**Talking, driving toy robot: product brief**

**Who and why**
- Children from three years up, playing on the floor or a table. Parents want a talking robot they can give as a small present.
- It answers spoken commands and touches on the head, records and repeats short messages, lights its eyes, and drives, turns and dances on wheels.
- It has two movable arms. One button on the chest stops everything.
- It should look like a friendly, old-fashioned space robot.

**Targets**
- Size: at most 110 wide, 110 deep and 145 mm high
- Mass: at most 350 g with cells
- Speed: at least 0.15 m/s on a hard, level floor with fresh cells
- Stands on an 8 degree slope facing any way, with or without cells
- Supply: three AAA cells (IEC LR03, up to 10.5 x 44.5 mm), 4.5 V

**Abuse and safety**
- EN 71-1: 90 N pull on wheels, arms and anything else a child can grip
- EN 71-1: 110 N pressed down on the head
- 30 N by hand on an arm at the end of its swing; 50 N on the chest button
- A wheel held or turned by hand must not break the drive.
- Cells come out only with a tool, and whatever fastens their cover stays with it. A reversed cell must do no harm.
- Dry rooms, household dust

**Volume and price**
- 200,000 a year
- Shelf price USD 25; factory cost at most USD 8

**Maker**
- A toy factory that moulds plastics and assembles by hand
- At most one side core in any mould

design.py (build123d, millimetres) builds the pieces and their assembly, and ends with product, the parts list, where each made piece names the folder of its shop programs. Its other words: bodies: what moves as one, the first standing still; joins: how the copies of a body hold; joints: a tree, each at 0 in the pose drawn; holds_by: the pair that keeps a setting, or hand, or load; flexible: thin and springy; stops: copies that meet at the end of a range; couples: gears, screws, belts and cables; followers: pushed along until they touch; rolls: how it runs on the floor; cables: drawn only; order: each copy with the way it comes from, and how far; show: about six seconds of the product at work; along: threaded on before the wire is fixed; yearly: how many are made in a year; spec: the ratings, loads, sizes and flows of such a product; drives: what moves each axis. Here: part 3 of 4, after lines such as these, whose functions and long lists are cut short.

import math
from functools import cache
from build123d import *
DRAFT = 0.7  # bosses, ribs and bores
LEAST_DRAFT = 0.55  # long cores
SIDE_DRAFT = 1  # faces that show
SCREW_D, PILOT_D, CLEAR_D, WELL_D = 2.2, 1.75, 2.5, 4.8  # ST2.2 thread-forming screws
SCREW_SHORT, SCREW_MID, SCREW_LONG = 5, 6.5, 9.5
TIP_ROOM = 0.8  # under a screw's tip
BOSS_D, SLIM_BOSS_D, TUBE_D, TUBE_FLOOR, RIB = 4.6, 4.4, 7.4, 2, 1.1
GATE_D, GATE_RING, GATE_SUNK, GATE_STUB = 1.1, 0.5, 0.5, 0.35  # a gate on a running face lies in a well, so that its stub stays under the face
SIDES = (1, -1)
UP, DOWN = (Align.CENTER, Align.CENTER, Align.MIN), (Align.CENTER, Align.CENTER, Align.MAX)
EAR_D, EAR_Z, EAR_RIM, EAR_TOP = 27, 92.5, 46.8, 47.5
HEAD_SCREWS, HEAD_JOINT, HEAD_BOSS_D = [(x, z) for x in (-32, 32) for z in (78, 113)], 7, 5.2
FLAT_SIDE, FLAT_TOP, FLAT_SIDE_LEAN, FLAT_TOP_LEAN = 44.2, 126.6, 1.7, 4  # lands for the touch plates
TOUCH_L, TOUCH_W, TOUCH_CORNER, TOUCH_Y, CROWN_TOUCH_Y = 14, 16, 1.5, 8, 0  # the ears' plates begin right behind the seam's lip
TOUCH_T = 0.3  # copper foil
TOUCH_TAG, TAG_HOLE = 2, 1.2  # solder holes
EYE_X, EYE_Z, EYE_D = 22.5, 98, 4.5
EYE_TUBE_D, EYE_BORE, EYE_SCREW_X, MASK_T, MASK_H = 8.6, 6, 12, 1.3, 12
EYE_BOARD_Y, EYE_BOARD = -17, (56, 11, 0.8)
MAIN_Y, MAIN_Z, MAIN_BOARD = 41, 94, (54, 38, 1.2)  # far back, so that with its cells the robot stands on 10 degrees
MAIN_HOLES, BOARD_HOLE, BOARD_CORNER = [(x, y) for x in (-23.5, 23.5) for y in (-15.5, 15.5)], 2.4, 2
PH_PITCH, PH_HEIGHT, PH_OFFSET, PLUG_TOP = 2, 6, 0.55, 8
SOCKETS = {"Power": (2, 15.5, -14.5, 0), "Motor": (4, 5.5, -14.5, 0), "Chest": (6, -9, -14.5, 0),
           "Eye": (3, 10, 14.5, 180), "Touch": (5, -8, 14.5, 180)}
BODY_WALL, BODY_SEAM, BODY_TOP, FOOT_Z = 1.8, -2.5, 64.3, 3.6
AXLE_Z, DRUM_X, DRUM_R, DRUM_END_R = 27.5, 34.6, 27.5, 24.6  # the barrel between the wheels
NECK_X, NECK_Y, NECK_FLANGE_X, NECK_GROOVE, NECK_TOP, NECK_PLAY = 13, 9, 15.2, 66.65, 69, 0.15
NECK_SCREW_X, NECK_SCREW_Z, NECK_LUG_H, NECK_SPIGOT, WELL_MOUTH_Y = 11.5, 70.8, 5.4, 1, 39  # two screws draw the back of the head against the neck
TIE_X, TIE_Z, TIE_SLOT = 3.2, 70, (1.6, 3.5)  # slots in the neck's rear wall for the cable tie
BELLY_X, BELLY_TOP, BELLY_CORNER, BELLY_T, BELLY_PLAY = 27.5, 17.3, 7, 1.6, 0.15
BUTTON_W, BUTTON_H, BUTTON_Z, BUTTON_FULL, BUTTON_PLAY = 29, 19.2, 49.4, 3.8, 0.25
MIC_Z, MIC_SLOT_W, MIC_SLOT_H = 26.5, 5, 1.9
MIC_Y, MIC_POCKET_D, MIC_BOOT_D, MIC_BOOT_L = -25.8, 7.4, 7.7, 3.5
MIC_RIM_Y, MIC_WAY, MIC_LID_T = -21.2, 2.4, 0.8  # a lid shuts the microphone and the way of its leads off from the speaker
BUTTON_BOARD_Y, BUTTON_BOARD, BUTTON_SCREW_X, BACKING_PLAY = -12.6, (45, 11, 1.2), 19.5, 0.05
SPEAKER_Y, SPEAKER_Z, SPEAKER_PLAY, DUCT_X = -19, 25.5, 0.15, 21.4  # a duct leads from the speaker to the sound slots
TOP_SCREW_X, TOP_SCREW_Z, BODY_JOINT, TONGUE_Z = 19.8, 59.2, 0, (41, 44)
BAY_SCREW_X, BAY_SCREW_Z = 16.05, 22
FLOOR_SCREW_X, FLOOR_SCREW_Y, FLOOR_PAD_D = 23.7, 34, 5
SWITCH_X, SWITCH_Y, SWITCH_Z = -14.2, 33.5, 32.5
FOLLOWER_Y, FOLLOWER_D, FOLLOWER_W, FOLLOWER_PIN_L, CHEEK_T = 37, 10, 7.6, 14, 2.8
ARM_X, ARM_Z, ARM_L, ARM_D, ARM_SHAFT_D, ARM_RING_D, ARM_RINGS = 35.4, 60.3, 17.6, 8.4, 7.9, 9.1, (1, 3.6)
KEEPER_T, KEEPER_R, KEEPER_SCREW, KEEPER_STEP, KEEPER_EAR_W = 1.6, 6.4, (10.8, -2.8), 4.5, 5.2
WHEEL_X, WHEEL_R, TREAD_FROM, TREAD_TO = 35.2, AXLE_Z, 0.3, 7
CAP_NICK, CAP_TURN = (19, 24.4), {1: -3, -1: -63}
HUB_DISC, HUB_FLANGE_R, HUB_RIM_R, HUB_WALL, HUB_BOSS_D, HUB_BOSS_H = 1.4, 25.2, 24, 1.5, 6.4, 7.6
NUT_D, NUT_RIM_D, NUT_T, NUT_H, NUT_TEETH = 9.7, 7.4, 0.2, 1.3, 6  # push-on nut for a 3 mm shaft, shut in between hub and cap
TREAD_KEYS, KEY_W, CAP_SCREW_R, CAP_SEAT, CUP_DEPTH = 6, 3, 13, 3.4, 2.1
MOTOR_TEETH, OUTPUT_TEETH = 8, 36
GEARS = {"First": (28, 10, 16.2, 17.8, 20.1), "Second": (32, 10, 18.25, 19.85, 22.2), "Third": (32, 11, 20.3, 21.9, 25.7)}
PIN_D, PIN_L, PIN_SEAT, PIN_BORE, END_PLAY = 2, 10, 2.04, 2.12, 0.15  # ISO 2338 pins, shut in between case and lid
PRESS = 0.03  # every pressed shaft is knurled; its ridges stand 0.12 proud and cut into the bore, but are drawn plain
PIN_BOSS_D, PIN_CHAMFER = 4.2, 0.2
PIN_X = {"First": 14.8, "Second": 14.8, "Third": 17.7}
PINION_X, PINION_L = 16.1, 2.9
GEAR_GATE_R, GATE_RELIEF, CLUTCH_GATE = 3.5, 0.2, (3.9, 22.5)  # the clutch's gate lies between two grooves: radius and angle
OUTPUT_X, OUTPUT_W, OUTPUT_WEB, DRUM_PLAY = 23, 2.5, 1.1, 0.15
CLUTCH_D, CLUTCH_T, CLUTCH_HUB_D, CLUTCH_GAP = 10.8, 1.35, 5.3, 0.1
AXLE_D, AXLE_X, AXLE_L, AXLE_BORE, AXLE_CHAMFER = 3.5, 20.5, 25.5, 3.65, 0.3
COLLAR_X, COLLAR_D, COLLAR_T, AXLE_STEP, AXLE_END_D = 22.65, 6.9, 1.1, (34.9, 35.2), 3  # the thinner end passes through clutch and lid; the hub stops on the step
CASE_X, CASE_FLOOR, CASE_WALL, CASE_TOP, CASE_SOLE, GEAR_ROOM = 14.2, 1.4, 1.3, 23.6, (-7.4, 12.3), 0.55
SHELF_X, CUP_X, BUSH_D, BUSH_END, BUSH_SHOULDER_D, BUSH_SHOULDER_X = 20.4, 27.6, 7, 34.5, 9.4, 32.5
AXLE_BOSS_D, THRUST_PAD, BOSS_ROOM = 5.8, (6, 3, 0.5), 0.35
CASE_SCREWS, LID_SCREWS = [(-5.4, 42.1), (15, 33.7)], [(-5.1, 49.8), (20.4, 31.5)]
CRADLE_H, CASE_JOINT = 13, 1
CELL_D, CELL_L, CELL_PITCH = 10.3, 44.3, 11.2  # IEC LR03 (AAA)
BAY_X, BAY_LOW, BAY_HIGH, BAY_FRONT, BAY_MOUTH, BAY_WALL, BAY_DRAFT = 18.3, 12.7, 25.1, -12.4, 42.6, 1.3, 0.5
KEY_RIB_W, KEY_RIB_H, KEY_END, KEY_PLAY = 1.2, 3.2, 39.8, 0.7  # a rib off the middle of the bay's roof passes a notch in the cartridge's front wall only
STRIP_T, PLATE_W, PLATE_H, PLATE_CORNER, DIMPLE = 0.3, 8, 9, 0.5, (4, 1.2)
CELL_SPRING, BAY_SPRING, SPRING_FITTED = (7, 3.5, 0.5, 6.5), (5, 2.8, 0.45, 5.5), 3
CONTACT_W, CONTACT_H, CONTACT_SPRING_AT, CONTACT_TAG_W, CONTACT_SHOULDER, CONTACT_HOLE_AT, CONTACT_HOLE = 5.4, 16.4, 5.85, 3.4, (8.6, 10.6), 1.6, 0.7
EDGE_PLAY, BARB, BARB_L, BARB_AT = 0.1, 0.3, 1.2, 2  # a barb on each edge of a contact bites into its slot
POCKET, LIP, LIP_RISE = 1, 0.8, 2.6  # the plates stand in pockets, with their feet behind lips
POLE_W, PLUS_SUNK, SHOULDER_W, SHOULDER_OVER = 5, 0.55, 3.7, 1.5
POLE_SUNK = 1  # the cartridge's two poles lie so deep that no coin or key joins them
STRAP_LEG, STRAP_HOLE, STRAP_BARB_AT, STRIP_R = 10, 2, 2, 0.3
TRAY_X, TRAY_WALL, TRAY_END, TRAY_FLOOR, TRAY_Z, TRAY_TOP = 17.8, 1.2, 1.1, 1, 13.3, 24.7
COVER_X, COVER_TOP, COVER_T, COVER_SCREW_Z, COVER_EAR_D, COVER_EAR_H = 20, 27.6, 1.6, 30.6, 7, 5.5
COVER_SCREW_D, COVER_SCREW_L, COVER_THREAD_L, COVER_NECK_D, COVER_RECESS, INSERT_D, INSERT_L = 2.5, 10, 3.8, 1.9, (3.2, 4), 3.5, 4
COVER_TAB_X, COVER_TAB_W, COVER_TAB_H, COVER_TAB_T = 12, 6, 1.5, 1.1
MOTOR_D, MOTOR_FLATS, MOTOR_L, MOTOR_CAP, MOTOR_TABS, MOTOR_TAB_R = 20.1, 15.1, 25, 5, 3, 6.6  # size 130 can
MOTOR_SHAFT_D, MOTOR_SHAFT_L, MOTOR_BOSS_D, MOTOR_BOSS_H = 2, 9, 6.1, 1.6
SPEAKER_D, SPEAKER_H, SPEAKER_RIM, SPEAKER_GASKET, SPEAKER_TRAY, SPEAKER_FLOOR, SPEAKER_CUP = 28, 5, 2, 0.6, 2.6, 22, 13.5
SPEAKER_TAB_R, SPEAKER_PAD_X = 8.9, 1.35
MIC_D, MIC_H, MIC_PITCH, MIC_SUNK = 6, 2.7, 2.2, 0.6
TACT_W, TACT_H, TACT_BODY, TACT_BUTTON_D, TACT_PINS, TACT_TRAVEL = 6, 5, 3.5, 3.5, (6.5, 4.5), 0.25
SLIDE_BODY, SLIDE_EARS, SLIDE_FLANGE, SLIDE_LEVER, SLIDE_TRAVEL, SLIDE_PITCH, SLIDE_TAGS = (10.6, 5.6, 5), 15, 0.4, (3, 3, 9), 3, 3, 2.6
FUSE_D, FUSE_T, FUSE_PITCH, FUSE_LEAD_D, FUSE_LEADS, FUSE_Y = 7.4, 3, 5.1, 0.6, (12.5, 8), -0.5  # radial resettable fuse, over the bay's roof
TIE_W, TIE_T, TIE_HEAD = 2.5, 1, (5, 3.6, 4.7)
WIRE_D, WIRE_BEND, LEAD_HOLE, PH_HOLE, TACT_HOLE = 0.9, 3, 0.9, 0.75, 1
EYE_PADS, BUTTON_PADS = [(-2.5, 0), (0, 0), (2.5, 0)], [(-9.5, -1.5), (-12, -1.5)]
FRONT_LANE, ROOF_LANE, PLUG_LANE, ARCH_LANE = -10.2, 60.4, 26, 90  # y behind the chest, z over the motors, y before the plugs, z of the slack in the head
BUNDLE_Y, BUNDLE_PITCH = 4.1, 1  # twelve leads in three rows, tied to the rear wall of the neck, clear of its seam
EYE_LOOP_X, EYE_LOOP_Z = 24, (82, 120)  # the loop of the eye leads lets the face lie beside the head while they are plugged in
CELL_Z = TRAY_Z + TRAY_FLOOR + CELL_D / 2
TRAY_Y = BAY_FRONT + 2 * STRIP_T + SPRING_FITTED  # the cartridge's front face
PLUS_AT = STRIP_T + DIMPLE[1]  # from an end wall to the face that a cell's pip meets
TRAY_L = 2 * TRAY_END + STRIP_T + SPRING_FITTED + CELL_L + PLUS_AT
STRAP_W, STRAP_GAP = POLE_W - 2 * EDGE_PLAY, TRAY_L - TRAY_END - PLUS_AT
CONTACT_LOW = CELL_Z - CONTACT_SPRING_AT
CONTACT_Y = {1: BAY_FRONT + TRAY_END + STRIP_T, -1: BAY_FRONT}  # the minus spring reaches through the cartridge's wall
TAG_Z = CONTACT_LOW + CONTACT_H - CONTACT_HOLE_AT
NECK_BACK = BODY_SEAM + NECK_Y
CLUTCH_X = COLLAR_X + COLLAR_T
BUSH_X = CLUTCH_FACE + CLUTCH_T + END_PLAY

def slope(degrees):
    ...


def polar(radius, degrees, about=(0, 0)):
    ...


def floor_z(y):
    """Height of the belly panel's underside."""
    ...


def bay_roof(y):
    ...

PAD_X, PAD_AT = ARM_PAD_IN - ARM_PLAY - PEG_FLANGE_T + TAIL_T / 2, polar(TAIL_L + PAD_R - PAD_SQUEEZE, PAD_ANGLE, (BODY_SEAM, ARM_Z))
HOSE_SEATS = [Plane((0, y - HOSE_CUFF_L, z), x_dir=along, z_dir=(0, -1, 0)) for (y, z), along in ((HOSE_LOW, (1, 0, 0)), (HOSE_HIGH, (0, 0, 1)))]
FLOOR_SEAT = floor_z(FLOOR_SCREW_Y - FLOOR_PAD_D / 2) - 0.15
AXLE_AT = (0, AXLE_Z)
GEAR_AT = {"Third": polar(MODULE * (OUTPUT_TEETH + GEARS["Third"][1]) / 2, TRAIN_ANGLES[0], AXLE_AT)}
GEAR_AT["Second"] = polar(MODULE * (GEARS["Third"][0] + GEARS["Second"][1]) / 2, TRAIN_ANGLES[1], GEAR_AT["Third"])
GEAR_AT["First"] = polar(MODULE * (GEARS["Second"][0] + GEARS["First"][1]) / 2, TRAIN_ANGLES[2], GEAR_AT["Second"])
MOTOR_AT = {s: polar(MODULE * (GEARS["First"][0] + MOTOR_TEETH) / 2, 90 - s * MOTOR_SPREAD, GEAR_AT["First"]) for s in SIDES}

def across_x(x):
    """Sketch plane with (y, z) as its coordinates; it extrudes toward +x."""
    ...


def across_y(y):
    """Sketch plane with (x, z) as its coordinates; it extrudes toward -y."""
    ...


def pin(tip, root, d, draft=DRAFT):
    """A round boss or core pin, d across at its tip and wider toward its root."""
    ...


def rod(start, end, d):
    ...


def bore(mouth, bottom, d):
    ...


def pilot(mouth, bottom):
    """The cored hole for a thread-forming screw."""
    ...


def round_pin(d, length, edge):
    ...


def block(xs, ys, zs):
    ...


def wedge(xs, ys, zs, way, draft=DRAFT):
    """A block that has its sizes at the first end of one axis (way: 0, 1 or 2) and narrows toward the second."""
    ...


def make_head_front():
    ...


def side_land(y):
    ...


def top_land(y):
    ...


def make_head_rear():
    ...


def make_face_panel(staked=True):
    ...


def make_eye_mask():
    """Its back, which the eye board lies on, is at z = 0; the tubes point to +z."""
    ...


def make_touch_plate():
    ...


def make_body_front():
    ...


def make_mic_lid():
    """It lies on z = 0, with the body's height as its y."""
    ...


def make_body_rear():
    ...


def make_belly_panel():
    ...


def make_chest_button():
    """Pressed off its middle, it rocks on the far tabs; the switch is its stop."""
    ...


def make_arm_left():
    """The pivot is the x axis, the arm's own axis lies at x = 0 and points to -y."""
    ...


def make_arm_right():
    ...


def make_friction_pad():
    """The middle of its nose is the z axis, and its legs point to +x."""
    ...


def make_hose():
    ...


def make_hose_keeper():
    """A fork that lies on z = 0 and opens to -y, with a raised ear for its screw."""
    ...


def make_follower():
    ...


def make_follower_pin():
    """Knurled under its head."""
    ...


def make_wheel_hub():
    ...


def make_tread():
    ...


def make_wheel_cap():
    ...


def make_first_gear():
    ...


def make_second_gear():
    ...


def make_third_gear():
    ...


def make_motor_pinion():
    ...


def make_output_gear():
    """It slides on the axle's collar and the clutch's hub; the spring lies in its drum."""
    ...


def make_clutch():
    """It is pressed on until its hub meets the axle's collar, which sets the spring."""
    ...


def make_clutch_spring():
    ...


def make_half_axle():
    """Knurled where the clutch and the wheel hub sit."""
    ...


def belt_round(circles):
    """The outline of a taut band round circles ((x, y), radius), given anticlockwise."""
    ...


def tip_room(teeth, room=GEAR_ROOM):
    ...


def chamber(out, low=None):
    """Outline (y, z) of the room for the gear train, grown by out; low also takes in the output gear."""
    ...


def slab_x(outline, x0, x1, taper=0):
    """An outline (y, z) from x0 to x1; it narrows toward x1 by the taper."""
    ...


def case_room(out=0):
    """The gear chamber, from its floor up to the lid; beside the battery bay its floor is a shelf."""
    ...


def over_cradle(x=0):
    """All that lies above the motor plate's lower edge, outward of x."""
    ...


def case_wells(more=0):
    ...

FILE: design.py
def gear_case(side):
    """One half of the case, drawn on +x. Its own motor's face seats on its floor, the other motor's tail in its boss."""
    own, other = MOTOR_AT[side], MOTOR_AT[-side]
    floor, tail = CASE_X + CASE_FLOOR, MOTOR_L - CASE_X
    flats = [MOTOR_AT[s][0] + s * (MOTOR_FLATS / 2 + 0.1) for s in SIDES]
    with BuildPart() as case:
        add(slab_x(lambda e: chamber(CASE_WALL + e), CASE_TOP, CASE_X, DRAFT))
        add(slab_x(lambda e: chamber(CASE_WALL - 0.02 + e, low=True), CASE_TOP, SHELF_X, DRAFT))
        add(over_cradle(), mode=Mode.SUBTRACT)  # the wall over the motor plate draws the other way
        add(slab_x(lambda e: chamber(CASE_WALL + 0.12 + e), CASE_X, CASE_TOP, DRAFT) & over_cradle())
        with BuildSketch(across_x(CASE_X)):  # motor plate
            with Locations((GEAR_AT["First"][0], own[1])):
                RectangleRounded(flats[0] - flats[1] + 2 * CASE_WALL + 0.8, CRADLE_H + 0.8, 0.4)
        extrude(amount=CASE_FLOOR)
        add([pin((tip, *at), (root, *at), SLIM_BOSS_D) for at, tip, root in zip(LID_SCREWS, (CASE_TOP, CASE_X), (CASE_X, CASE_TOP))])
        add(case_room(), mode=Mode.SUBTRACT)
        for s, y in zip(SIDES, flats):  # walls against the motors' flats
            add(wedge((CASE_X, 0), (y, y + s * (CASE_WALL + 0.1)), (own[1] - CRADLE_H / 2, own[1] + CRADLE_H / 2), 0, LEAST_DRAFT))
        add(pin((tail, *other), (CASE_X, *other), MOTOR_BOSS_D + 2.3))
        add(pin((CASE_X, *other), (tail, *other), MOTOR_BOSS_D + 0.05), mode=Mode.SUBTRACT)
        add(bore((CASE_X, *own), (floor + 1, *own), MOTOR_BOSS_D + 0.1), mode=Mode.SUBTRACT)
        for name, at in GEAR_AT.items():  # each boss is hollowed where a neighbour's teeth pass it
            passing = [pin((floor - 1, *GEAR_AT[n]), (CASE_TOP, *GEAR_AT[n]), 2 * tip_room(GEARS[n][0], BOSS_ROOM)) for n in GEARS if n != name]
            add(pin((GEARS[name][2] - END_PLAY, *at), (floor, *at), PIN_BOSS_D).cut(*passing))
            add(bore((GEARS[name][2] - END_PLAY, *at), (PIN_X[name], *at), PIN_SEAT), mode=Mode.SUBTRACT)
        add(pin((COLLAR_X - END_PLAY, *AXLE_AT), (floor, *AXLE_AT), AXLE_BOSS_D) - block((0, SHELF_X + 0.5), (-5, 5), (0, bay_roof(0) + CASE_WALL / 2)))
        add(bore((COLLAR_X - END_PLAY, *AXLE_AT), (SHELF_X, *AXLE_AT), AXLE_BORE), mode=Mode.SUBTRACT)
        # When the wheels are pressed on, this pad bears on the battery bay, whose roof takes the force across
        wide, high, proud = THRUST_PAD
        add(block((SHELF_X - proud, SHELF_X + 0.5), (-wide / 2, wide / 2), (BAY_HIGH + 0.5 - high, BAY_HIGH + 0.5)))
        add([pilot((CASE_TOP, *at), (CASE_TOP + CASE_WALL - SCREW_MID - TIP_ROOM - 1.5, *at)) for at in LID_SCREWS], mode=Mode.SUBTRACT)
        if side > 0:  # a web that backs the button board behind its switch, and wells for the screws that join the halves
            behind = BUTTON_BOARD_Y + BUTTON_BOARD[2] + BACKING_PLAY
            web = wedge((CASE_X + CASE_FLOOR, 0), (behind - 1, flats[1] - 0.5), (BUTTON_Z - CASE_WALL / 2 - 0.15, BUTTON_Z + CASE_WALL / 2 + 0.15), 0, LEAST_DRAFT)
            add((web & block((0, CASE_X + CASE_FLOOR), (behind, 0.5), (0, 60))) - case_room())
            add([pin((0, *at), (CASE_X, *at), TUBE_D - 0.5) for at in CASE_SCREWS])
            add(case_wells(), mode=Mode.SUBTRACT)
            add([rod((0, *at), (CASE_JOINT, *at), BOSS_D) for at in CASE_SCREWS], mode=Mode.SUBTRACT)
            add([rod((0, *at), (5, *at), CLEAR_D) for at in CASE_SCREWS], mode=Mode.SUBTRACT)
        else:
            add([pin((-CASE_JOINT, *at), (CASE_X, *at), SLIM_BOSS_D) for at in CASE_SCREWS])
            add([pilot((-CASE_JOINT, *at), (SCREW_SHORT, *at)) for at in CASE_SCREWS], mode=Mode.SUBTRACT)
            add([pin((SCREW_SHORT + 1.2, *at), (floor, *at), 2.2) for at in CASE_SCREWS], mode=Mode.SUBTRACT)
    return case.part


def make_gear_case_left():
    return gear_case(1)


def make_gear_case_right():
    return mirror(gear_case(-1), Plane.YZ)


def cup(out):
    """Outline of the lid's raised part, over the output gear and the pinion that drives it."""
    return belt_round([(AXLE_AT, tip_room(OUTPUT_TEETH) - 0.1 + out), (GEAR_AT["Third"], 3.9 + out)])


def clutch_room(out):
    return pin((BUSH_X + out, *AXLE_AT), (CUP_X, *AXLE_AT), CLUTCH_D + 2 * (GEAR_ROOM + out), SIDE_DRAFT)


def make_gear_lid_left():
    top = CASE_TOP + CASE_WALL
    with BuildPart() as lid:
        with BuildSketch(across_x(CASE_TOP)):
            add(chamber(CASE_WALL, low=True))
            with Locations(*LID_SCREWS):
                Circle(BOSS_D / 2 + 0.2)
        extrude(amount=CASE_WALL)
        add(slab_x(lambda e: cup(CASE_WALL + e), top, CUP_X + CASE_WALL, SIDE_DRAFT))
        add(clutch_room(CASE_WALL))
        add([slab_x(cup, CASE_TOP, CUP_X, SIDE_DRAFT), clutch_room(0)], mode=Mode.SUBTRACT)
        add(pin((BUSH_SHOULDER_X, *AXLE_AT), (BUSH_X, *AXLE_AT), BUSH_SHOULDER_D))
        add(rod((BUSH_SHOULDER_X, *AXLE_AT), (BUSH_END, *AXLE_AT), BUSH_D))
        add(bore((BUSH_X, *AXLE_AT), (DRUM_X + 1, *AXLE_AT), AXLE_BORE), mode=Mode.SUBTRACT)
        with BuildSketch(across_x(BUSH_X)):  # the thrust face is relieved where the clutch's gate passes
            with Locations(AXLE_AT):
                Circle(CLUTCH_GATE[0] + GATE_D / 2 + 0.2)
                Circle(CLUTCH_GATE[0] - GATE_D / 2 - 0.2, mode=Mode.SUBTRACT)
        extrude(amount=GATE_RELIEF, mode=Mode.SUBTRACT)
        for name, at in GEAR_AT.items():
            end = PIN_X[name] + PIN_L + 0.2
            add(pin((GEARS[name][4] + END_PLAY, *at), (end + 0.9, *at), PIN_BOSS_D))
            add(bore((GEARS[name][4] + END_PLAY, *at), (end, *at), PIN_SEAT), mode=Mode.SUBTRACT)
        add([rod((CASE_TOP, *at), (top, *at), CLEAR_D) for at in LID_SCREWS], mode=Mode.SUBTRACT)
    return lid.part


def make_gear_lid_right():
    return mirror(make_gear_lid_left(), Plane.YZ)


# ================================================================ Cartridge, contacts and cover
def tray_ends():
    """For each end wall of the cartridge: y of its inner face, the way inward, the spans of its plates along x, and the x of its plus seats."""
    single, double = PLATE_W / 2, CELL_PITCH + PLATE_W / 2
    return [(TRAY_END, 1, [(-double, single), (CELL_PITCH - single, double)], [0]), (TRAY_L - TRAY_END, -1, [(-single, double)], [CELL_PITCH, -CELL_PITCH])]


def tray_notches():
    """In the cartridge's front wall: for the spring that meets the minus plate's back, and for the bay's key."""
    minus, key, top = POLE_W / 2 + 0.1, KEY_RIB_W / 2 + KEY_PLAY + 0.4, TRAY_TOP - TRAY_Z
    return [wedge((CELL_PITCH - minus, CELL_PITCH + minus), (-1, TRAY_END + 0.2), (top, CELL_Z - POLE_W / 2 - TRAY_Z), 2),
            wedge((CELL_PITCH / 2 - key, CELL_PITCH / 2 + key), (-1, TRAY_END + POCKET + 0.2), (top, BAY_HIGH - KEY_RIB_H - KEY_PLAY + 0.3 - TRAY_Z), 2)]


def make_cartridge():
    """Its origin is the middle of the bottom edge of its front face."""
    height, axis, sole, inner_x, lean = TRAY_TOP - TRAY_Z, CELL_Z - TRAY_Z, BAY_LOW - TRAY_Z + 0.02, TRAY_X - TRAY_WALL, 0.1
    end, foot, pole = TRAY_END + POCKET, axis - PLATE_H / 2, POLE_W / 2
    with BuildPart() as tray:
        add(wedge((-TRAY_X, TRAY_X), (0, TRAY_L), (height, 0), 2, LEAST_DRAFT))
        add(wedge((-inner_x, inner_x), (end - lean, TRAY_L - end + lean), (height, TRAY_FLOOR), 2, LEAST_DRAFT), mode=Mode.SUBTRACT)
        for at, way, spans, seats in tray_ends():
            for a, b in spans:  # slots that grip the plates by their edges
                add([wedge((a - BARB - lean, b + BARB + lean), (at - way * lean, at + way * (POCKET + 1)), (height, foot + LIP_RISE), 2, 0.8),
                     block((a - EDGE_PLAY, b + EDGE_PLAY), (at, at + way * STRIP_T), (foot, foot + LIP_RISE)),
                     block((a + LIP, b - LIP), (at, at + way * (POCKET + 1)), (foot, foot + LIP_RISE))], mode=Mode.SUBTRACT)
            shoulder = (at + way * (POCKET - lean), at + way * (PLUS_AT + PLUS_SUNK))
            add([wedge((x + s * pole, x + s * (pole + SHOULDER_W)), shoulder, (TRAY_FLOOR, axis + SHOULDER_OVER), 2, LEAST_DRAFT) for x in seats for s in SIDES])
        for s in SIDES:  # ribs between the cells
            add(wedge((s * CELL_PITCH / 2 - 0.52, s * CELL_PITCH / 2 + 0.52), (end + 0.5, TRAY_L - end - 0.5), (TRAY_FLOOR, TRAY_FLOOR + 3.2), 2))
        # The plus strap lies between two runners. One leg stands between two guards before the front wall, the other comes up through the floor before a pad
        for s in SIDES:
            xs = (-CELL_PITCH + s * pole, -CELL_PITCH + s * (pole + TRAY_WALL))
            add([block(xs, (0, TRAY_L - end), (sole, 0)), wedge((xs[0] - s * lean, xs[1] + s * lean), (-STRIP_T - POLE_SUNK - lean, 0.5), (height, sole), 2, LEAST_DRAFT)])
        add(block((CELL_PITCH + pole, CELL_PITCH + pole + TRAY_WALL), (end, TRAY_L - end), (sole, 0)))
        add(wedge((-CELL_PITCH - pole - 1, -CELL_PITCH + pole + 1), (STRAP_GAP + STRIP_T, TRAY_L - TRAY_END / 2), (TRAY_FLOOR, STRAP_LEG), 2, LEAST_DRAFT))
        add([block((-CELL_PITCH - half, -CELL_PITCH + half), (STRAP_GAP + STRIP_T - deep, STRAP_GAP + STRIP_T), (sole, TRAY_FLOOR))
             for half, deep in ((pole, STRIP_T), (pole - LIP, POCKET))], mode=Mode.SUBTRACT)
        add(tray_notches(), mode=Mode.SUBTRACT)
    return tray.part


def barb(half, at, way):
    """Corners of the barb on the right edge of a strip that is pushed along y (way 1) or against it (-1), in rising order."""
    return [(half, at), (half + BARB, at), (half + BARB, at + way * 0.15), (half, at + way * BARB_L)][::way]


def both_edges(right):
    """A strip's outline, from the corners of its right edge."""
    return [*right, *((-x, y) for x, y in right[::-1])]


def flat_contact(right):
    """A plate, from the corners of its right edge."""
    with BuildPart() as contact:
        with BuildSketch() as blank:
            Polygon(*both_edges(right), align=None)
            fillet(blank.vertices().group_by(Axis.Y)[0] + blank.vertices().group_by(Axis.Y)[-1], PLATE_CORNER)
        extrude(amount=STRIP_T)
    return contact.part


def cone_spring(foot, tip, wire_d, _):
    with BuildPart() as spring:
        with BuildSketch(Plane.XZ):
            top = STRIP_T + SPRING_FITTED
            Polygon((foot / 2, STRIP_T), (tip / 2, top), (tip / 2 - wire_d, top), (foot / 2 - wire_d, STRIP_T), align=None)
        revolve(axis=Axis.Z)
    return spring.part


def make_cell_bridge():
    """Spring at +x, plus dimple at -x; it goes in either way up."""
    half = (CELL_PITCH + PLATE_W) / 2
    with BuildPart() as bridge:
        add(flat_contact([(half, -PLATE_H / 2), *barb(half, BARB_AT - PLATE_H / 2, -1), *barb(half, PLATE_H / 2 - BARB_AT, 1), (half, PLATE_H / 2)]))
        with Locations((CELL_PITCH / 2, 0)):
            add(cone_spring(*CELL_SPRING))
        with Locations((-CELL_PITCH / 2, 0, STRIP_T)):
            Cone(DIMPLE[0] / 2, DIMPLE[0] / 2 - 0.7, DIMPLE[1], align=UP)
    return bridge.part


def make_minus_contact():
    half = PLATE_W / 2
    with BuildPart() as contact:
        add(flat_contact([(half, -PLATE_H / 2), *barb(half, BARB_AT - PLATE_H / 2, -1), (half, PLATE_H / 2)]))
        add(cone_spring(*CELL_SPRING))
    return contact.part


def make_bay_contact():
    """Its lower edge is at y = 0; the lead is soldered in the hole at the top of its tag."""
    foot, tag = CONTACT_W / 2, CONTACT_TAG_W / 2
    with BuildPart() as contact:
        add(flat_contact([(foot, 0), *barb(foot, BARB_AT, -1), (foot, CONTACT_SHOULDER[0]), (tag, CONTACT_SHOULDER[1]), (tag, CONTACT_H)]))
        with Locations((0, CONTACT_H - CONTACT_HOLE_AT)):
            Hole(CONTACT_HOLE / 2)
        with Locations((0, CONTACT_SPRING_AT)):
            add(cone_spring(*BAY_SPRING))
    return contact.part


def make_plus_strap():
    """Carries the last cell's plus under the cartridge to its front. Its base lies on z = 0 along y, and both legs are barbed."""
    outer = STRAP_GAP / 2 + STRIP_T
    with BuildPart() as strap:
        with BuildSketch(Plane.YZ):
            RectangleRounded(2 * outer, 2 * STRAP_LEG, STRIP_R + STRIP_T, align=(Align.CENTER, Align.MIN))
            with Locations((0, STRIP_T)):
                RectangleRounded(STRAP_GAP, 2 * STRAP_LEG, STRIP_R, align=(Align.CENTER, Align.MIN), mode=Mode.SUBTRACT)
            Rectangle(2 * outer, STRAP_LEG, align=(Align.CENTER, Align.MIN), mode=Mode.INTERSECT)
        extrude(amount=STRAP_W / 2, both=True)
        with BuildSketch(across_y(outer), across_y(STRIP_T - outer)):
            Polygon(*both_edges(barb(STRAP_W / 2, STRAP_BARB_AT, 1)[1:]), align=None)
        extrude(amount=STRIP_T)
        Hole(STRAP_HOLE / 2)
    return strap.part


def make_battery_cover():
    """Its inside lies on z = 0, with the floor at y = 0."""
    low, ear = floor_z(BAY_MOUTH + COVER_T) + BELLY_T + 0.1, (0, COVER_SCREW_Z)
    with BuildPart() as cover:
        with BuildSketch() as outline:
            with Locations((0, low)):
                Rectangle(2 * COVER_X, COVER_TOP - low, align=(Align.CENTER, Align.MIN))
                Rectangle(COVER_EAR_D, COVER_SCREW_Z - low, align=(Align.CENTER, Align.MIN))
            fillet(outline.vertices().filter_by_position(Axis.Y, COVER_TOP - 0.1, COVER_TOP + 0.1), 1.5)
            with Locations(ear):
                Circle(COVER_EAR_D / 2)
        extrude(amount=COVER_T)
        add(pin((*ear, COVER_EAR_H), (*ear, COVER_T), COVER_EAR_D - 0.4, SIDE_DRAFT))
        add([pin((*ear, COVER_RECESS[1]), (*ear, 0), COVER_RECESS[0]), rod((*ear, 0), (*ear, COVER_EAR_H), COVER_SCREW_D)], mode=Mode.SUBTRACT)  # the ear's top is tapped
        with BuildSketch():  # tabs that drop into the belly panel
            with Locations((COVER_TAB_X, low), (-COVER_TAB_X, low)):
                RectangleRounded(COVER_TAB_W, 2 * COVER_TAB_H, 0.7)
        extrude(amount=COVER_TAB_T)
        with BuildSketch(Plane.XY.offset(COVER_T)):  # thumb grip
            with Locations((0, CELL_Z)):
                with GridLocations(1, 2.6, 1, 3):
                    SlotOverall(14, 1.1)
        extrude(amount=0.5, taper=10)
    return cover.part


# ================================================================ Boards
def ph_pins(ways):
    return [(k - (ways - 1) / 2) * PH_PITCH for k in range(ways)]


def socket_place(name):
    _, x, y, turn = SOCKETS[name]
    return Location((x, y, MAIN_BOARD[2]), turn)


def board(size, mounts, leads):
    with BuildPart() as bare:
        with BuildSketch():
            RectangleRounded(*size[:2], BOARD_CORNER)
            with Locations(*mounts):
                Circle(BOARD_HOLE / 2, mode=Mode.SUBTRACT)
            for at, d in leads:
                with Locations(at):
                    Circle(d / 2, mode=Mode.SUBTRACT)
        extrude(amount=size[2])
    return bare.part


def make_main_board():
    pins = [(socket_place(name) * Pos(x, 0)).position for name, socket in SOCKETS.items() for x in ph_pins(socket[0])]
    return board(MAIN_BOARD, MAIN_HOLES, [((p.X, p.Y), PH_HOLE) for p in pins])


def make_eye_board():
    return board(EYE_BOARD, [(s * EYE_SCREW_X, 0) for s in SIDES], [(at, LEAD_HOLE) for at in EYE_PADS])


def make_button_board():
    legs = [((s * TACT_PINS[0] / 2, t * TACT_PINS[1] / 2), TACT_HOLE) for s in SIDES for t in SIDES]
    return board(BUTTON_BOARD, [(s * BUTTON_SCREW_X, 0) for s in SIDES], legs + [(at, LEAD_HOLE) for at in BUTTON_PADS])


# ================================================================ Bought parts
def make_screw(length):
    """Pan head, cross recess, ST2.2 (ISO 7049)."""
    with BuildPart() as screw:
        with BuildSketch(Plane.XZ):
            r = SCREW_D / 2
            with BuildLine():
                Polyline((1.4, 1.83), (0, 1.83), (0, -length), (0.2, -length), (r, 1.76 - length), (r, 0), (2.1, 0), (2.1, 0.9))
                TangentArc((2.1, 0.9), (1.4, 1.83), tangent=(0, 1))
            make_face()
        revolve(axis=Axis.Z)
        with BuildSketch(Plane.XY.offset(1.83)):
            Rectangle(2.2, 0.5)
            Rectangle(0.5, 2.2)
        extrude(amount=-1, mode=Mode.SUBTRACT)
    return screw.part


def make_cover_screw():
    """Pan head with cross recess (ISO 7045), and a neck under the thread's root."""
    r, neck_r, tip = COVER_SCREW_D / 2, COVER_NECK_D / 2, -COVER_SCREW_L
    with BuildPart() as screw:
        with BuildSketch(Plane.XZ):
            with BuildLine():
                Polyline((1.6, 2.1), (0, 2.1), (0, tip), (r - 0.3, tip), (r, tip + 0.3), (r, tip + COVER_THREAD_L), (neck_r, tip + COVER_THREAD_L), (neck_r, 0), (2.5, 0), (2.5, 1))
                TangentArc((2.5, 1), (1.6, 2.1), tangent=(0, 1))
            make_face()
        revolve(axis=Axis.Z)
        with BuildSketch(Plane.XY.offset(2.1)):
            Rectangle(2.8, 0.6)
            Rectangle(0.6, 2.8)
        extrude(amount=-1.3, mode=Mode.SUBTRACT)
    return screw.part


def make_insert():
    with BuildPart() as insert:
        Cylinder(INSERT_D / 2, INSERT_L, align=DOWN)
        Hole(COVER_SCREW_D / 2)
    return insert.part


def make_wheel_nut():
    """A flat rim and a cone of teeth, which bite into the axle."""
    grip = AXLE_END_D / 2 - PRESS
    with BuildPart() as nut:
        with BuildSketch(Plane.XZ):
            under = [(NUT_D / 2, 0), (NUT_RIM_D / 2 - 0.3, 0), (grip, NUT_H - NUT_T)]
            Polygon(*under, *[(r, z + NUT_T) for r, z in under[::-1]], align=None)
        revolve(axis=Axis.Z)
        with PolarLocations(NUT_RIM_D / 4 - 0.2, NUT_TEETH):
            Box(NUT_RIM_D / 2 - 0.4, 0.4, 4 * NUT_H, mode=Mode.SUBTRACT)
    return nut.part


def make_fuse():
    """Its leads point to -y: the long one into the plus contact's tag, the short one to the wire."""
    with BuildPart() as fuse:
        Cylinder(FUSE_D / 2, FUSE_T)
        fillet(fuse.edges().filter_by(GeomType.CIRCLE), 1)
        add([rod((-s * FUSE_PITCH / 2, 0, 0), (-s * FUSE_PITCH / 2, -length, 0), FUSE_LEAD_D) for s, length in zip(SIDES, FUSE_LEADS)])
    return fuse.part


def make_cable_tie():
    """Drawn shut round the leads and the bar between its two slots; its origin is on the neck's rear face."""
    width, depth = 2 * TIE_X - TIE_T, NECK_BACK - BUNDLE_Y + 2.5 * BUNDLE_PITCH + 0.2
    with BuildPart() as tie:
        with BuildSketch():
            with Locations((0, -depth / 2)):
                RectangleRounded(width + 2 * TIE_T, depth + 2 * TIE_T, TIE_T + 0.3)
                RectangleRounded(width, depth, 0.3, mode=Mode.SUBTRACT)
        extrude(amount=TIE_W / 2, both=True)
        with Locations((0, -depth - TIE_HEAD[1] / 2)):
            Box(*TIE_HEAD)
    return tie.part


def make_gear_pin():
    return round_pin(PIN_D, PIN_L, PIN_CHAMFER)


def make_cell():
    with BuildPart() as cell:
        Cylinder(CELL_D / 2, CELL_L - 1.2, align=UP)
        chamfer(cell.edges().filter_by(GeomType.CIRCLE), 0.4)
        Cylinder(1.85, CELL_L, align=UP)
    return cell.part


def motor_outline(less):
    with BuildSketch() as outline:
        Circle(MOTOR_D / 2 - less)
        Rectangle(MOTOR_D, MOTOR_FLATS - 2 * less, mode=Mode.INTERSECT)
    return outline.sketch


def make_motor():
    with BuildPart() as motor:
        extrude(motor_outline(0), MOTOR_CAP - MOTOR_L)
        fillet(motor.faces().sort_by(Axis.Z)[-1].edges(), 0.9)
        extrude(Pos(0, 0, MOTOR_CAP - MOTOR_L) * motor_outline(0.5), -MOTOR_CAP)  # end cap
        Cylinder(MOTOR_BOSS_D / 2, MOTOR_BOSS_H, align=UP)
        Cylinder(MOTOR_SHAFT_D / 2 + 0.02, 2 * MOTOR_BOSS_H + 2, mode=Mode.SUBTRACT)
        with Locations((0, 0, -MOTOR_L)):
            Cylinder(MOTOR_BOSS_D / 2, MOTOR_TABS / 2, align=DOWN)  # rear bearing
            with Locations((MOTOR_TAB_R, 0), (-MOTOR_TAB_R, 0)):
                Box(0.4, 2, MOTOR_TABS, align=DOWN)  # terminals
    return motor.part


def make_motor_shaft():
    with BuildPart() as shaft:
        with Locations((0, 0, MOTOR_SHAFT_L)):
            Cylinder(MOTOR_SHAFT_D / 2, MOTOR_SHAFT_L + MOTOR_BOSS_H + 0.9, align=DOWN)
        chamfer(shaft.edges().group_by(Axis.Z)[-1], 0.2)
    return shaft.part

def make_speaker():
    """Basket, gasket, magnet and terminal strip; the sound goes to +z."""
    rim, floor, lip = SPEAKER_D / 2, SPEAKER_FLOOR / 2, SPEAKER_D / 2 - SPEAKER_RIM
    with BuildPart() as basket:
        with BuildSketch(Plane.XZ):
            Polygon((0, -SPEAKER_H), (SPEAKER_CUP / 2, -SPEAKER_H), (SPEAKER_CUP / 2, -SPEAKER_TRAY - 0.5), (floor + 0.4, -SPEAKER_TRAY - 0.5),
                    (lip - 0.3, -SPEAKER_GASKET - 0.5), (rim, -SPEAKER_GASKET - 0.5), (rim, 0), (lip, 0), (lip, -SPEAKER_GASKET),
                    (lip - 0.8, -SPEAKER_GASKET), (floor, -SPEAKER_TRAY), (0, -SPEAKER_TRAY), align=None)
        revolve(axis=Axis.Z)
        with PolarLocations(SPEAKER_TAB_R, 6):
            Hole(1.1)
        with Locations((0, SPEAKER_TAB_R, -SPEAKER_TRAY - 0.5)):
            Box(5.1, 3.6, 0.8, align=DOWN)
    return basket.part


def make_speaker_cone():
    edge, low = SPEAKER_D / 2 - SPEAKER_RIM - 0.02, 0.6 - SPEAKER_TRAY
    with BuildPart() as cone:
        with BuildSketch(Plane.XZ):
            under = [(0, low + 1.2), (3, low + 0.7), (4.9, low), (edge - 2.8, -SPEAKER_GASKET), (edge, -SPEAKER_GASKET)]
            Polygon(*under, *[(r, z + 0.25) for r, z in under[::-1]], align=None)
        revolve(axis=Axis.Z)
    return cone.part


def make_microphone():
    with BuildPart() as capsule:
        Cylinder(MIC_D / 2, MIC_H, align=UP)
        fillet(capsule.edges().filter_by(GeomType.CIRCLE), 0.2)
        with Locations((MIC_PITCH / 2, 0), (-MIC_PITCH / 2, 0)):
            Cylinder(0.65, 0.2, align=DOWN)
    return capsule.part


def make_mic_boot():
    with BuildPart() as boot:
        Cylinder(MIC_BOOT_D / 2, MIC_BOOT_L, align=DOWN)
        with Locations((0, 0, -MIC_SUNK)):
            Cylinder(MIC_D / 2 - 0.1, MIC_BOOT_L, align=DOWN, mode=Mode.SUBTRACT)
        Hole(2)
    return boot.part


def make_tact_switch():
    with BuildPart() as switch:
        Box(TACT_W, TACT_W, TACT_BODY, align=UP)
        with Locations((0, 0, TACT_BODY)):
            Cylinder(TACT_BUTTON_D / 2 + 0.1, 1.3, align=DOWN, mode=Mode.SUBTRACT)
        with Locations((0, 0, 1.3)):
            with GridLocations(*TACT_PINS, 2, 2):
                Box(0.3, 0.7, 4.8, align=DOWN)
            with GridLocations(TACT_W, TACT_PINS[1], 2, 2):
                Box(0.6, 0.7, 0.3, align=DOWN)
    return switch.part


def make_tact_plunger():
    with BuildPart() as plunger:
        with Locations((0, 0, TACT_H)):
            Cylinder(TACT_BUTTON_D / 2, TACT_H - TACT_BODY + 1.3 - TACT_TRAVEL, align=DOWN)
        chamfer(plunger.edges().group_by(Axis.Z)[-1], 0.15)
    return plunger.part


def make_power_switch():
    """The face of its ears is at z = 0."""
    with BuildPart() as switch:
        with BuildSketch():
            RectangleRounded(SLIDE_EARS + 4.5, SLIDE_BODY[1], 1)
            with GridLocations(SLIDE_EARS, 1, 2, 1):
                Circle(CLEAR_D / 2, mode=Mode.SUBTRACT)
        extrude(amount=-SLIDE_FLANGE)
        Box(*SLIDE_BODY, align=DOWN)
        Box(SLIDE_LEVER[0] + SLIDE_TRAVEL, SLIDE_LEVER[1] + 0.1, 2, align=DOWN, mode=Mode.SUBTRACT)
        with Locations((0, 0, -SLIDE_BODY[2])):
            with GridLocations(SLIDE_PITCH, 1, 3, 1):
                Box(0.4, 1.6, SLIDE_TAGS, align=DOWN)
    return switch.part


def make_switch_lever():
    with BuildPart() as lever:
        with Locations((0, 0, SLIDE_LEVER[2])):
            Box(*SLIDE_LEVER[:2], SLIDE_LEVER[2] + 1.95, align=DOWN)
    return lever.part


def make_socket(ways):
    """JST PH top-entry header; its pin row lies on y = 0."""
    with BuildPart() as socket:
        with Locations((0, -PH_OFFSET)):
            Box(PH_PITCH * ways + 1.9, 4.5, PH_HEIGHT, align=UP)
            with Locations((0, 0, 1.5)):
                Box(PH_PITCH * ways + 0.9, 3.5, PH_HEIGHT, align=UP, mode=Mode.SUBTRACT)
        with Locations((0, 2, 2.5)):
            Box(PH_PITCH * (ways - 1) - 0.6, 2, PH_HEIGHT, align=UP, mode=Mode.SUBTRACT)  # keyway
        with Locations(*[(x, 0) for x in ph_pins(ways)]):
            Box(0.5, 0.5, 3.4, align=DOWN)
    return socket.part


def make_plug(ways):
    """JST PH crimp housing, as it sits in its header."""
    with BuildPart() as plug:
        with Locations((0, -PH_OFFSET, 1.5)):
            Box(PH_PITCH * ways + 0.94, 3.5, PH_HEIGHT - 1.5, align=UP)
        with Locations((0, -PH_OFFSET, PH_HEIGHT)):
            Box(PH_PITCH * ways + 1.8, 4.4, PLUG_TOP - PH_HEIGHT, align=UP)
        with Locations((0, 1.4, 2.8)):
            Box(PH_PITCH * (ways - 1) - 0.9, 0.5, PH_HEIGHT - 2.8, align=UP)  # key
    return plug.part


# ================================================================ Places
FORWARD, BACK, LEFT, RIGHT, ABOVE, BELOW = (0, -1, 0), (0, 1, 0), (1, 0, 0), (-1, 0, 0), (0, 0, 1), (0, 0, -1)


def facing(at, way, along=None):
    """A place whose z points one way; its x lies along the axle, unless another is given."""
    return Plane(at, x_dir=along or (BACK if way[0] else LEFT), z_dir=way).location


def outward(side, x, at, turn=0):
    """A place on a shaft that is parallel to the axle, with z outward and x turned from +y toward +z."""
    return facing((side * x, *at), (side, 0, 0), (0, *polar(1, turn)))


def wheel_place(side):
    return outward(side, WHEEL_X, AXLE_AT, side * -CAP_TURN[side] + (0 if side > 0 else 180))


def train(side):
    """From the output gear to the motor: name, centre, teeth of the wheel and of the pinion."""
    return [("Output", AXLE_AT, OUTPUT_TEETH, 0), *((n, GEAR_AT[n], *GEARS[n][:2]) for n in reversed(GEARS)), ("Motor", MOTOR_AT[side], 0, MOTOR_TEETH)]


def gear_turns(side):
    """The angle at which each gear has a tooth in the middle of a gap of the one that it drives."""
    turns, gears = {"Output": 0}, train(side)
    for (wheel, a, teeth, _), (pinion, b, _, leaves) in zip(gears, gears[1:]):
        line = math.degrees(math.atan2(a[1] - b[1], a[0] - b[0]))
        turns[pinion] = line - (180 - teeth * (line + 180 - turns[wheel])) / leaves
    return turns


def gear_place(side, name):
    return outward(side, GEARS[name][2], GEAR_AT[name], gear_turns(side)[name])


MAIN_PLACE = facing((0, MAIN_Y, MAIN_Z), FORWARD)
EYE_PLACE = facing((0, EYE_BOARD_Y + EYE_BOARD[2], EYE_Z), FORWARD)
BUTTON_PLACE = facing((0, BUTTON_BOARD_Y + BUTTON_BOARD[2], BUTTON_Z), FORWARD)
TACT_PLACE = facing((0, BUTTON_BOARD_Y, BUTTON_Z), FORWARD)
SPEAKER_PLACE = facing((0, SPEAKER_Y, SPEAKER_Z), FORWARD)
MIC_PLACE = facing((0, MIC_Y + MIC_SUNK + MIC_H, MIC_Z), FORWARD, ABOVE)
SWITCH_PLACE = facing((SWITCH_X, SWITCH_Y, SWITCH_Z), BACK)
TOUCH_PLACES = [*(facing((s * side_land(TOUCH_Y), TOUCH_Y, EAR_Z), (-s, -slope(FLAT_SIDE_LEAN), 0), (-s * slope(FLAT_SIDE_LEAN), 1, 0)) for s in SIDES),
                facing((0, CROWN_TOUCH_Y, top_land(CROWN_TOUCH_Y)), (0, -slope(FLAT_TOP_LEAN), -1), (0, -1, slope(FLAT_TOP_LEAN)))]
FUSE_PLACE = Location((FUSE_PITCH / 2 - CELL_PITCH, FUSE_Y, TAG_Z))
TRAY_FRONT, TRAY_REAR = TRAY_Y + TRAY_END, TRAY_Y + TRAY_L - TRAY_END  # inner faces of the cartridge's end walls
# The three cells in series: the place on each plate from which a spring presses on a minus end
CELL_SPRINGS = [facing((CELL_PITCH, TRAY_FRONT, CELL_Z), BACK, RIGHT), facing((0, TRAY_REAR, CELL_Z), FORWARD, RIGHT), facing((-CELL_PITCH, TRAY_FRONT, CELL_Z), BACK, RIGHT)]

if __name__ == "__main__":
    short_screw, screw, long_screw = (make_screw(length) for length in (SCREW_SHORT, SCREW_MID, SCREW_LONG))
    touch_plate, gear_pin, pad, cell, keeper, nut = make_touch_plate(), make_gear_pin(), make_friction_pad(), make_cell(), make_hose_keeper(), make_wheel_nut()
    motor, motor_shaft, pinion, axle = make_motor(), make_motor_shaft(), make_motor_pinion(), make_half_axle()
    clutch_spring = make_clutch_spring()
    first, second, third, output, clutch = make_first_gear(), make_second_gear(), make_third_gear(), make_output_gear(), make_clutch()
    hub, tread, cap, bridge, contact = make_wheel_hub(), make_tread(), make_wheel_cap(), make_cell_bridge(), make_bay_contact()
    assembly = Compound(children=[
        Location() * make_body_rear(),  # Body rear-1
        Location() * make_body_front(),  # Body front-1
        Location() * make_belly_panel(),  # Belly panel-1
        Location() * make_chest_button(),  # Chest button-1
        Location() * make_hose(),  # Hose-1
        *[seat.location * keeper for seat in HOSE_SEATS],  # Hose keeper
        *[seat.location * Pos(*KEEPER_SCREW, KEEPER_STEP + KEEPER_T) * screw for seat in HOSE_SEATS],  # Keeper screw
        Location() * make_head_front(),  # Head front-1
        Location() * make_head_rear(),  # Head rear-1
        *[facing((s * NECK_SCREW_X, NECK_BACK + NECK_SPIGOT + TUBE_FLOOR, NECK_SCREW_Z), BACK) * long_screw for s in SIDES],  # Neck screw
        Location((0, NECK_BACK, TIE_Z)) * make_cable_tie(),  # Cable tie-1
        Location() * make_face_panel(),  # Face panel-1
        Location((ARM_X, BODY_SEAM, ARM_Z)) * make_arm_left(),  # Left arm-1
        Location((-ARM_X, BODY_SEAM, ARM_Z)) * make_arm_right(),  # Right arm-1
        *[outward(s, PAD_X, PAD_AT) * pad for s in SIDES],  # Friction pad
        *[wheel_place(s) * hub for s in SIDES],  # Wheel hub
        *[wheel_place(s) * Pos(0, 0, HUB_BOSS_H) * nut for s in SIDES],  # Wheel nut
        *[wheel_place(s) * tread for s in SIDES],  # Tread
        *[wheel_place(s) * cap for s in SIDES],  # Wheel cap
        *[wheel_place(s) * facing((0, t * CAP_SCREW_R, CUP_DEPTH), BELOW) * screw for s in SIDES for t in SIDES],  # Cap screw
        outward(1, 0, (FOLLOWER_Y, FOLLOWER_D / 2)) * make_follower(),  # Follower-1
        outward(1, -FOLLOWER_PIN_L / 2, (FOLLOWER_Y, FOLLOWER_D / 2)) * make_follower_pin(),  # Follower pin-1
        Location() * make_gear_case_left(),  # Left gear case-1
        Location() * make_gear_case_right(),  # Right gear case-1
        Location() * make_gear_lid_left(),  # Left gear lid-1
        Location() * make_gear_lid_right(),  # Right gear lid-1
        *[outward(s, CASE_X, MOTOR_AT[s], 90) * motor for s in SIDES],  # Motor
        *[outward(s, CASE_X, MOTOR_AT[s]) * motor_shaft for s in SIDES],  # Motor shaft
        *[outward(s, PINION_X, MOTOR_AT[s], gear_turns(s)["Motor"]) * pinion for s in SIDES],  # Motor pinion
        *[gear_place(s, "First") * first for s in SIDES],  # First gear
        *[gear_place(s, "Second") * second for s in SIDES],  # Second gear
        *[gear_place(s, "Third") * third for s in SIDES],  # Third gear
        *[outward(s, PIN_X[name], GEAR_AT[name]) * gear_pin for s in SIDES for name in GEARS],  # Gear pin
        *[outward(s, OUTPUT_X, AXLE_AT) * output for s in SIDES],  # Output gear
        *[outward(s, CLUTCH_X, AXLE_AT) * clutch for s in SIDES],  # Clutch
        *[outward(s, CLUTCH_X, AXLE_AT) * clutch_spring for s in SIDES],  # Clutch spring
        *[outward(s, AXLE_X, AXLE_AT) * axle for s in SIDES],  # Half axle
        *[outward(1, CASE_JOINT + TUBE_FLOOR, at) * screw for at in CASE_SCREWS],  # Case screw
        *[outward(s, CASE_TOP + CASE_WALL, at) * screw for s in SIDES for at in LID_SCREWS],  # Lid screw
        Location((0, TRAY_Y, TRAY_Z)) * make_cartridge(),  # Cartridge-1
        Location((-CELL_PITCH, TRAY_Y + STRAP_GAP / 2, TRAY_Z - STRIP_T)) * make_plus_strap(),  # Plus strap-1
        CELL_SPRINGS[0] * make_minus_contact(),  # Minus contact-1
        *[place * Pos(-CELL_PITCH / 2, 0) * bridge for place in CELL_SPRINGS[1:]],  # Cell bridge
        *[place * Pos(0, 0, STRIP_T + SPRING_FITTED) * cell for place in CELL_SPRINGS],  # Cell
        *[facing((s * CELL_PITCH, CONTACT_Y[s], CONTACT_LOW), BACK, RIGHT) * contact for s in SIDES],  # Bay contact
        FUSE_PLACE * make_fuse(),  # Fuse-1
        facing((0, BAY_MOUTH, 0), BACK, RIGHT) * make_battery_cover(),  # Battery cover-1
        facing((0, BAY_MOUTH + COVER_EAR_H, COVER_SCREW_Z), BACK) * make_cover_screw(),  # Cover screw-1
        facing((0, BAY_MOUTH, COVER_SCREW_Z), BACK) * make_insert(),  # Cover insert-1
        SWITCH_PLACE * make_power_switch(),  # Power switch-1
        SWITCH_PLACE * Pos(SLIDE_TRAVEL / 2, 0) * make_switch_lever(),  # Switch lever-1
        *[facing((SWITCH_X + s * SLIDE_EARS / 2, SWITCH_Y - SLIDE_FLANGE, SWITCH_Z), FORWARD) * short_screw for s in SIDES],  # Switch screw
        BUTTON_PLACE * make_button_board(),  # Button board-1
        TACT_PLACE * make_tact_switch(),  # Tact switch-1
        TACT_PLACE * make_tact_plunger(),  # Tact plunger-1
        *[BUTTON_PLACE * facing((s * BUTTON_SCREW_X, 0, 0), BELOW) * screw for s in SIDES],  # Button board screw
        SPEAKER_PLACE * make_speaker(),  # Speaker-1
        SPEAKER_PLACE * make_speaker_cone(),  # Speaker cone-1
        MIC_PLACE * make_microphone(),  # Microphone-1
        facing((0, MIC_Y, MIC_Z), FORWARD) * make_mic_boot(),  # Microphone boot-1
        facing((0, MIC_RIM_Y + MIC_LID_T, 0), FORWARD) * make_mic_lid(),  # Microphone lid-1
        *[facing((s * TOP_SCREW_X, BODY_JOINT + TUBE_FLOOR, TOP_SCREW_Z), BACK) * long_screw for s in SIDES],  # Shoulder screw
        *[facing((s * BAY_SCREW_X, BAY_FRONT, BAY_SCREW_Z), BACK) * screw for s in SIDES],  # Bay screw
        *[facing((s * FLOOR_SCREW_X, FLOOR_SCREW_Y, FLOOR_SEAT), BELOW) * screw for s in SIDES],  # Floor screw
        facing((0, EYE_BOARD_Y, EYE_Z), FORWARD) * make_eye_mask(),  # Eye mask-1
        EYE_PLACE * make_eye_board(),  # Eye board-1
        *[EYE_PLACE * facing((s * EYE_SCREW_X, 0, 0), BELOW) * screw for s in SIDES],  # Eye board screw
        MAIN_PLACE * make_main_board(),  # Main board-1
        *[MAIN_PLACE * Pos(x, y, MAIN_BOARD[2]) * screw for x, y in MAIN_HOLES],  # Main board screw
        MAIN_PLACE * socket_place("Power") * make_socket(SOCKETS["Power"][0]),  # Power socket-1
        MAIN_PLACE * socket_place("Power") * make_plug(SOCKETS["Power"][0]),  # Power plug-1
        MAIN_PLACE * socket_place("Motor") * make_socket(SOCKETS["Motor"][0]),  # Drive socket-1
        MAIN_PLACE * socket_place("Motor") * make_plug(SOCKETS["Motor"][0]),  # Drive plug-1
        MAIN_PLACE * socket_place("Chest") * make_socket(SOCKETS["Chest"][0]),  # Chest socket-1
        MAIN_PLACE * socket_place("Chest") * make_plug(SOCKETS["Chest"][0]),  # Chest plug-1
        MAIN_PLACE * socket_place("Eye") * make_socket(SOCKETS["Eye"][0]),  # Eye socket-1
        MAIN_PLACE * socket_place("Eye") * make_plug(SOCKETS["Eye"][0]),  # Eye plug-1
        MAIN_PLACE * socket_place("Touch") * make_socket(SOCKETS["Touch"][0]),  # Touch socket-1
        MAIN_PLACE * socket_place("Touch") * make_plug(SOCKETS["Touch"][0]),  # Touch plug-1
        *[place * touch_plate for place in TOUCH_PLACES],  # Touch plate
        *[facing((x, HEAD_JOINT + TUBE_FLOOR, z), BACK) * long_screw for x, z in HEAD_SCREWS],  # Head screw
    ])


# ================================================================ Wiring
def wire(colour, *corners):
    """A lead along straight runs, bent to its least radius at each corner."""
    points = [Vector(p) for p in corners]
    ways = [(b - a).normalized() for a, b in zip(points, points[1:])]
    through = [(points[0], ways[0])]
    for at, before, after in zip(points[1:], ways, ways[1:]):
        back = WIRE_BEND * slope(before.get_angle(after) / 2)
        through += [(at - before * back, before), (at + after * back, after)]
    through.append((points[-1], ways[-1]))
    apart = [through[0], *(b for a, b in zip(through, through[1:]) if (b[0] - a[0]).length > 0.25)]
    return {"d": WIRE_D, "finish": f"{colour} plastic", "through": [["frame", [round(v, 2) for v in at], [round(v, 3) for v in way]] for at, way in apart]}


def spot(place, x, y=0, z=0):
    return (place * Pos(x, y, z)).position


def plug_mouth(name, number):
    """Where the lead of this pin leaves its plug."""
    return spot(MAIN_PLACE * socket_place(name), ph_pins(SOCKETS[name][0])[number - 1], -PH_OFFSET, PLUG_TOP)


def to_plug(name, number):
    mouth = plug_mouth(name, number)
    return [(mouth.X, PLUG_LANE, mouth.Z), mouth]


def tied(column, row):
    """x and y of a lead in the bundle; row 0 lies on the neck's rear wall."""
    return (column - 1.5) * BUNDLE_PITCH, BUNDLE_Y - row * BUNDLE_PITCH


def up_neck(column, row, name, number):
    """Through the tie, over an arch that gives the plug its slack, and to one of the lower plugs."""
    at, x, top = tied(column, row), plug_mouth(name, number).X, ARCH_LANE + row * BUNDLE_PITCH
    return [(*at, BODY_TOP + 0.5 - row * 0.5), (*at, NECK_TOP + 10), (x, at[1] + 9, top), (x, PLUG_LANE - 5, top), *to_plug(name, number)]


def behind_chest(x, z):
    return [(x, FRONT_LANE, z), (x, FRONT_LANE, BUTTON_Z + 5)]


def supply_wires():
    common, closed = (spot(SWITCH_PLACE, x, 0, -SLIDE_BODY[2] - SLIDE_TAGS) for x in (0, SLIDE_PITCH))
    fused, minus = spot(FUSE_PLACE, FUSE_PITCH / 2, -FUSE_LEADS[1]), Vector(CELL_PITCH, CONTACT_Y[1] + STRIP_T, TAG_Z)
    along_roof = lambda x, y, tag: [(x, y, TAG_Z), (tag.X + 2, y + 6, TAG_Z), (tag.X + 2, tag.Y - 4, TAG_Z), tag]
    return [wire("red", fused, (-3.5, fused.Y, TAG_Z), *along_roof(-3.5, 6, common)),
            wire("red", *along_roof(-0.9, 9, closed)[::-1], *behind_chest(-0.9, TAG_Z), *up_neck(3, 2, "Power", 2)),
            wire("black", minus, minus + Vector(0, 4, 0), (3, minus.Y + 4, TAG_Z), *behind_chest(-2, TAG_Z + 7), *up_neck(2, 2, "Power", 1))]


def motor_wires():
    leads = []
    for s, colours, (upper, lower), columns in ((1, ("orange", "brown"), (1, 2), (0, 1)), (-1, ("yellow", "brown"), (4, 3), (3, 2))):
        (y, z), tail = MOTOR_AT[s], s * (CASE_X - MOTOR_L)
        near, far, beside = tail - s * 0.9, tail - s * 2.3, y - s * 6
        over = lambda column, number: [(*tied(column, 0), ROOF_LANE), *up_neck(column, 0, "Motor", number)[1:]]
        leads += [wire(colours[0], (near, y, z + MOTOR_TAB_R + 0.2), (near, y, ROOF_LANE), *over(columns[0], upper)),
                  wire(colours[1], (far, y - s, z - MOTOR_TAB_R), (far, beside, z - MOTOR_TAB_R), (far, beside, ROOF_LANE), *over(columns[1], lower))]
    return leads


def chest_wires():
    leads, way_out = [], -SPEAKER_D / 2 - 2.5
    for k, s in enumerate(SIDES):
        pad = spot(SPEAKER_PLACE, -s * SPEAKER_PAD_X, SPEAKER_TAB_R, -SPEAKER_TRAY - 1.3)
        leads.append(wire("white", pad, (pad.X, FRONT_LANE - 2.5, pad.Z), *behind_chest(k - 6, pad.Z + 3), *up_neck(k, 2, "Chest", 1 + k)))
        pad = spot(BUTTON_PLACE, *BUTTON_PADS[k])
        leads.append(wire("grey", pad, pad + Vector(0, 4, 0), (pad.X, pad.Y + 4, BUTTON_Z + 7), *up_neck(k, 1, "Chest", 3 + k)))
        pad, z = spot(MIC_PLACE, s * MIC_PITCH / 2, 0, -0.7), MIC_Z + s * BUNDLE_PITCH / 2
        leads.append(wire(("black", "red")[k], pad, (-MIC_POCKET_D / 2, pad.Y, z), (way_out - k, pad.Y, z), (way_out - k, SPEAKER_Y + 3.5, z + 3),
                          *behind_chest(k - 8.2, z + 11), *up_neck(2 + k, 1, "Chest", 5 + k)))
    return leads


def head_wires():
    leads, (low, high) = [], EYE_LOOP_Z
    for number, (colour, at) in enumerate(zip(("green", "red", "blue"), EYE_PADS[::-1]), 1):
        pad, y, x = spot(EYE_PLACE, *at), EYE_BOARD_Y + 4 + 1.2 * number, EYE_LOOP_X
        mouth = plug_mouth("Eye", 4 - number)
        loop = [(pad.X, y, pad.Z), (pad.X, y, low), (x, y, low), (x, y, high - 1.2 * number), (mouth.X, PLUG_LANE - 8, high - 1.2 * number)]
        leads.append(wire(colour, pad, *loop, *to_plug("Eye", 4 - number)))
    for place, number in zip(TOUCH_PLACES, (1, 5, 3)):
        tag = [spot(place, TOUCH_TAG - TOUCH_L / 2, 0, z) for z in (TOUCH_T, 4)]
        leads.append(wire("yellow", *tag, *to_plug("Touch", number)))
    return leads


# ================================================================ Product
def copies(name, count, start=1):
    return [f"{name}-{k}" for k in range(start, start + count)]


def made(folder, material, finish, **more):
    return {"folder": folder, "material": material, "finish": finish, **more}


def put(names, way=None, travel=20, **more):
    return {"put": [names] if isinstance(names, str) else names, **({"from": way, "travel": travel} if way else {}), **more}


def hinge(name, at, **more):
    return {"name": name, "type": "hinge", "on": "frame", "moves": name, "at": at, "axis": LEFT, **more}


RED, BLACK, WHITE, SMOKED = "#e81e3c plastic", "#141414 plastic", "#f0ede4 plastic", "#16181b tinted translucent plastic"
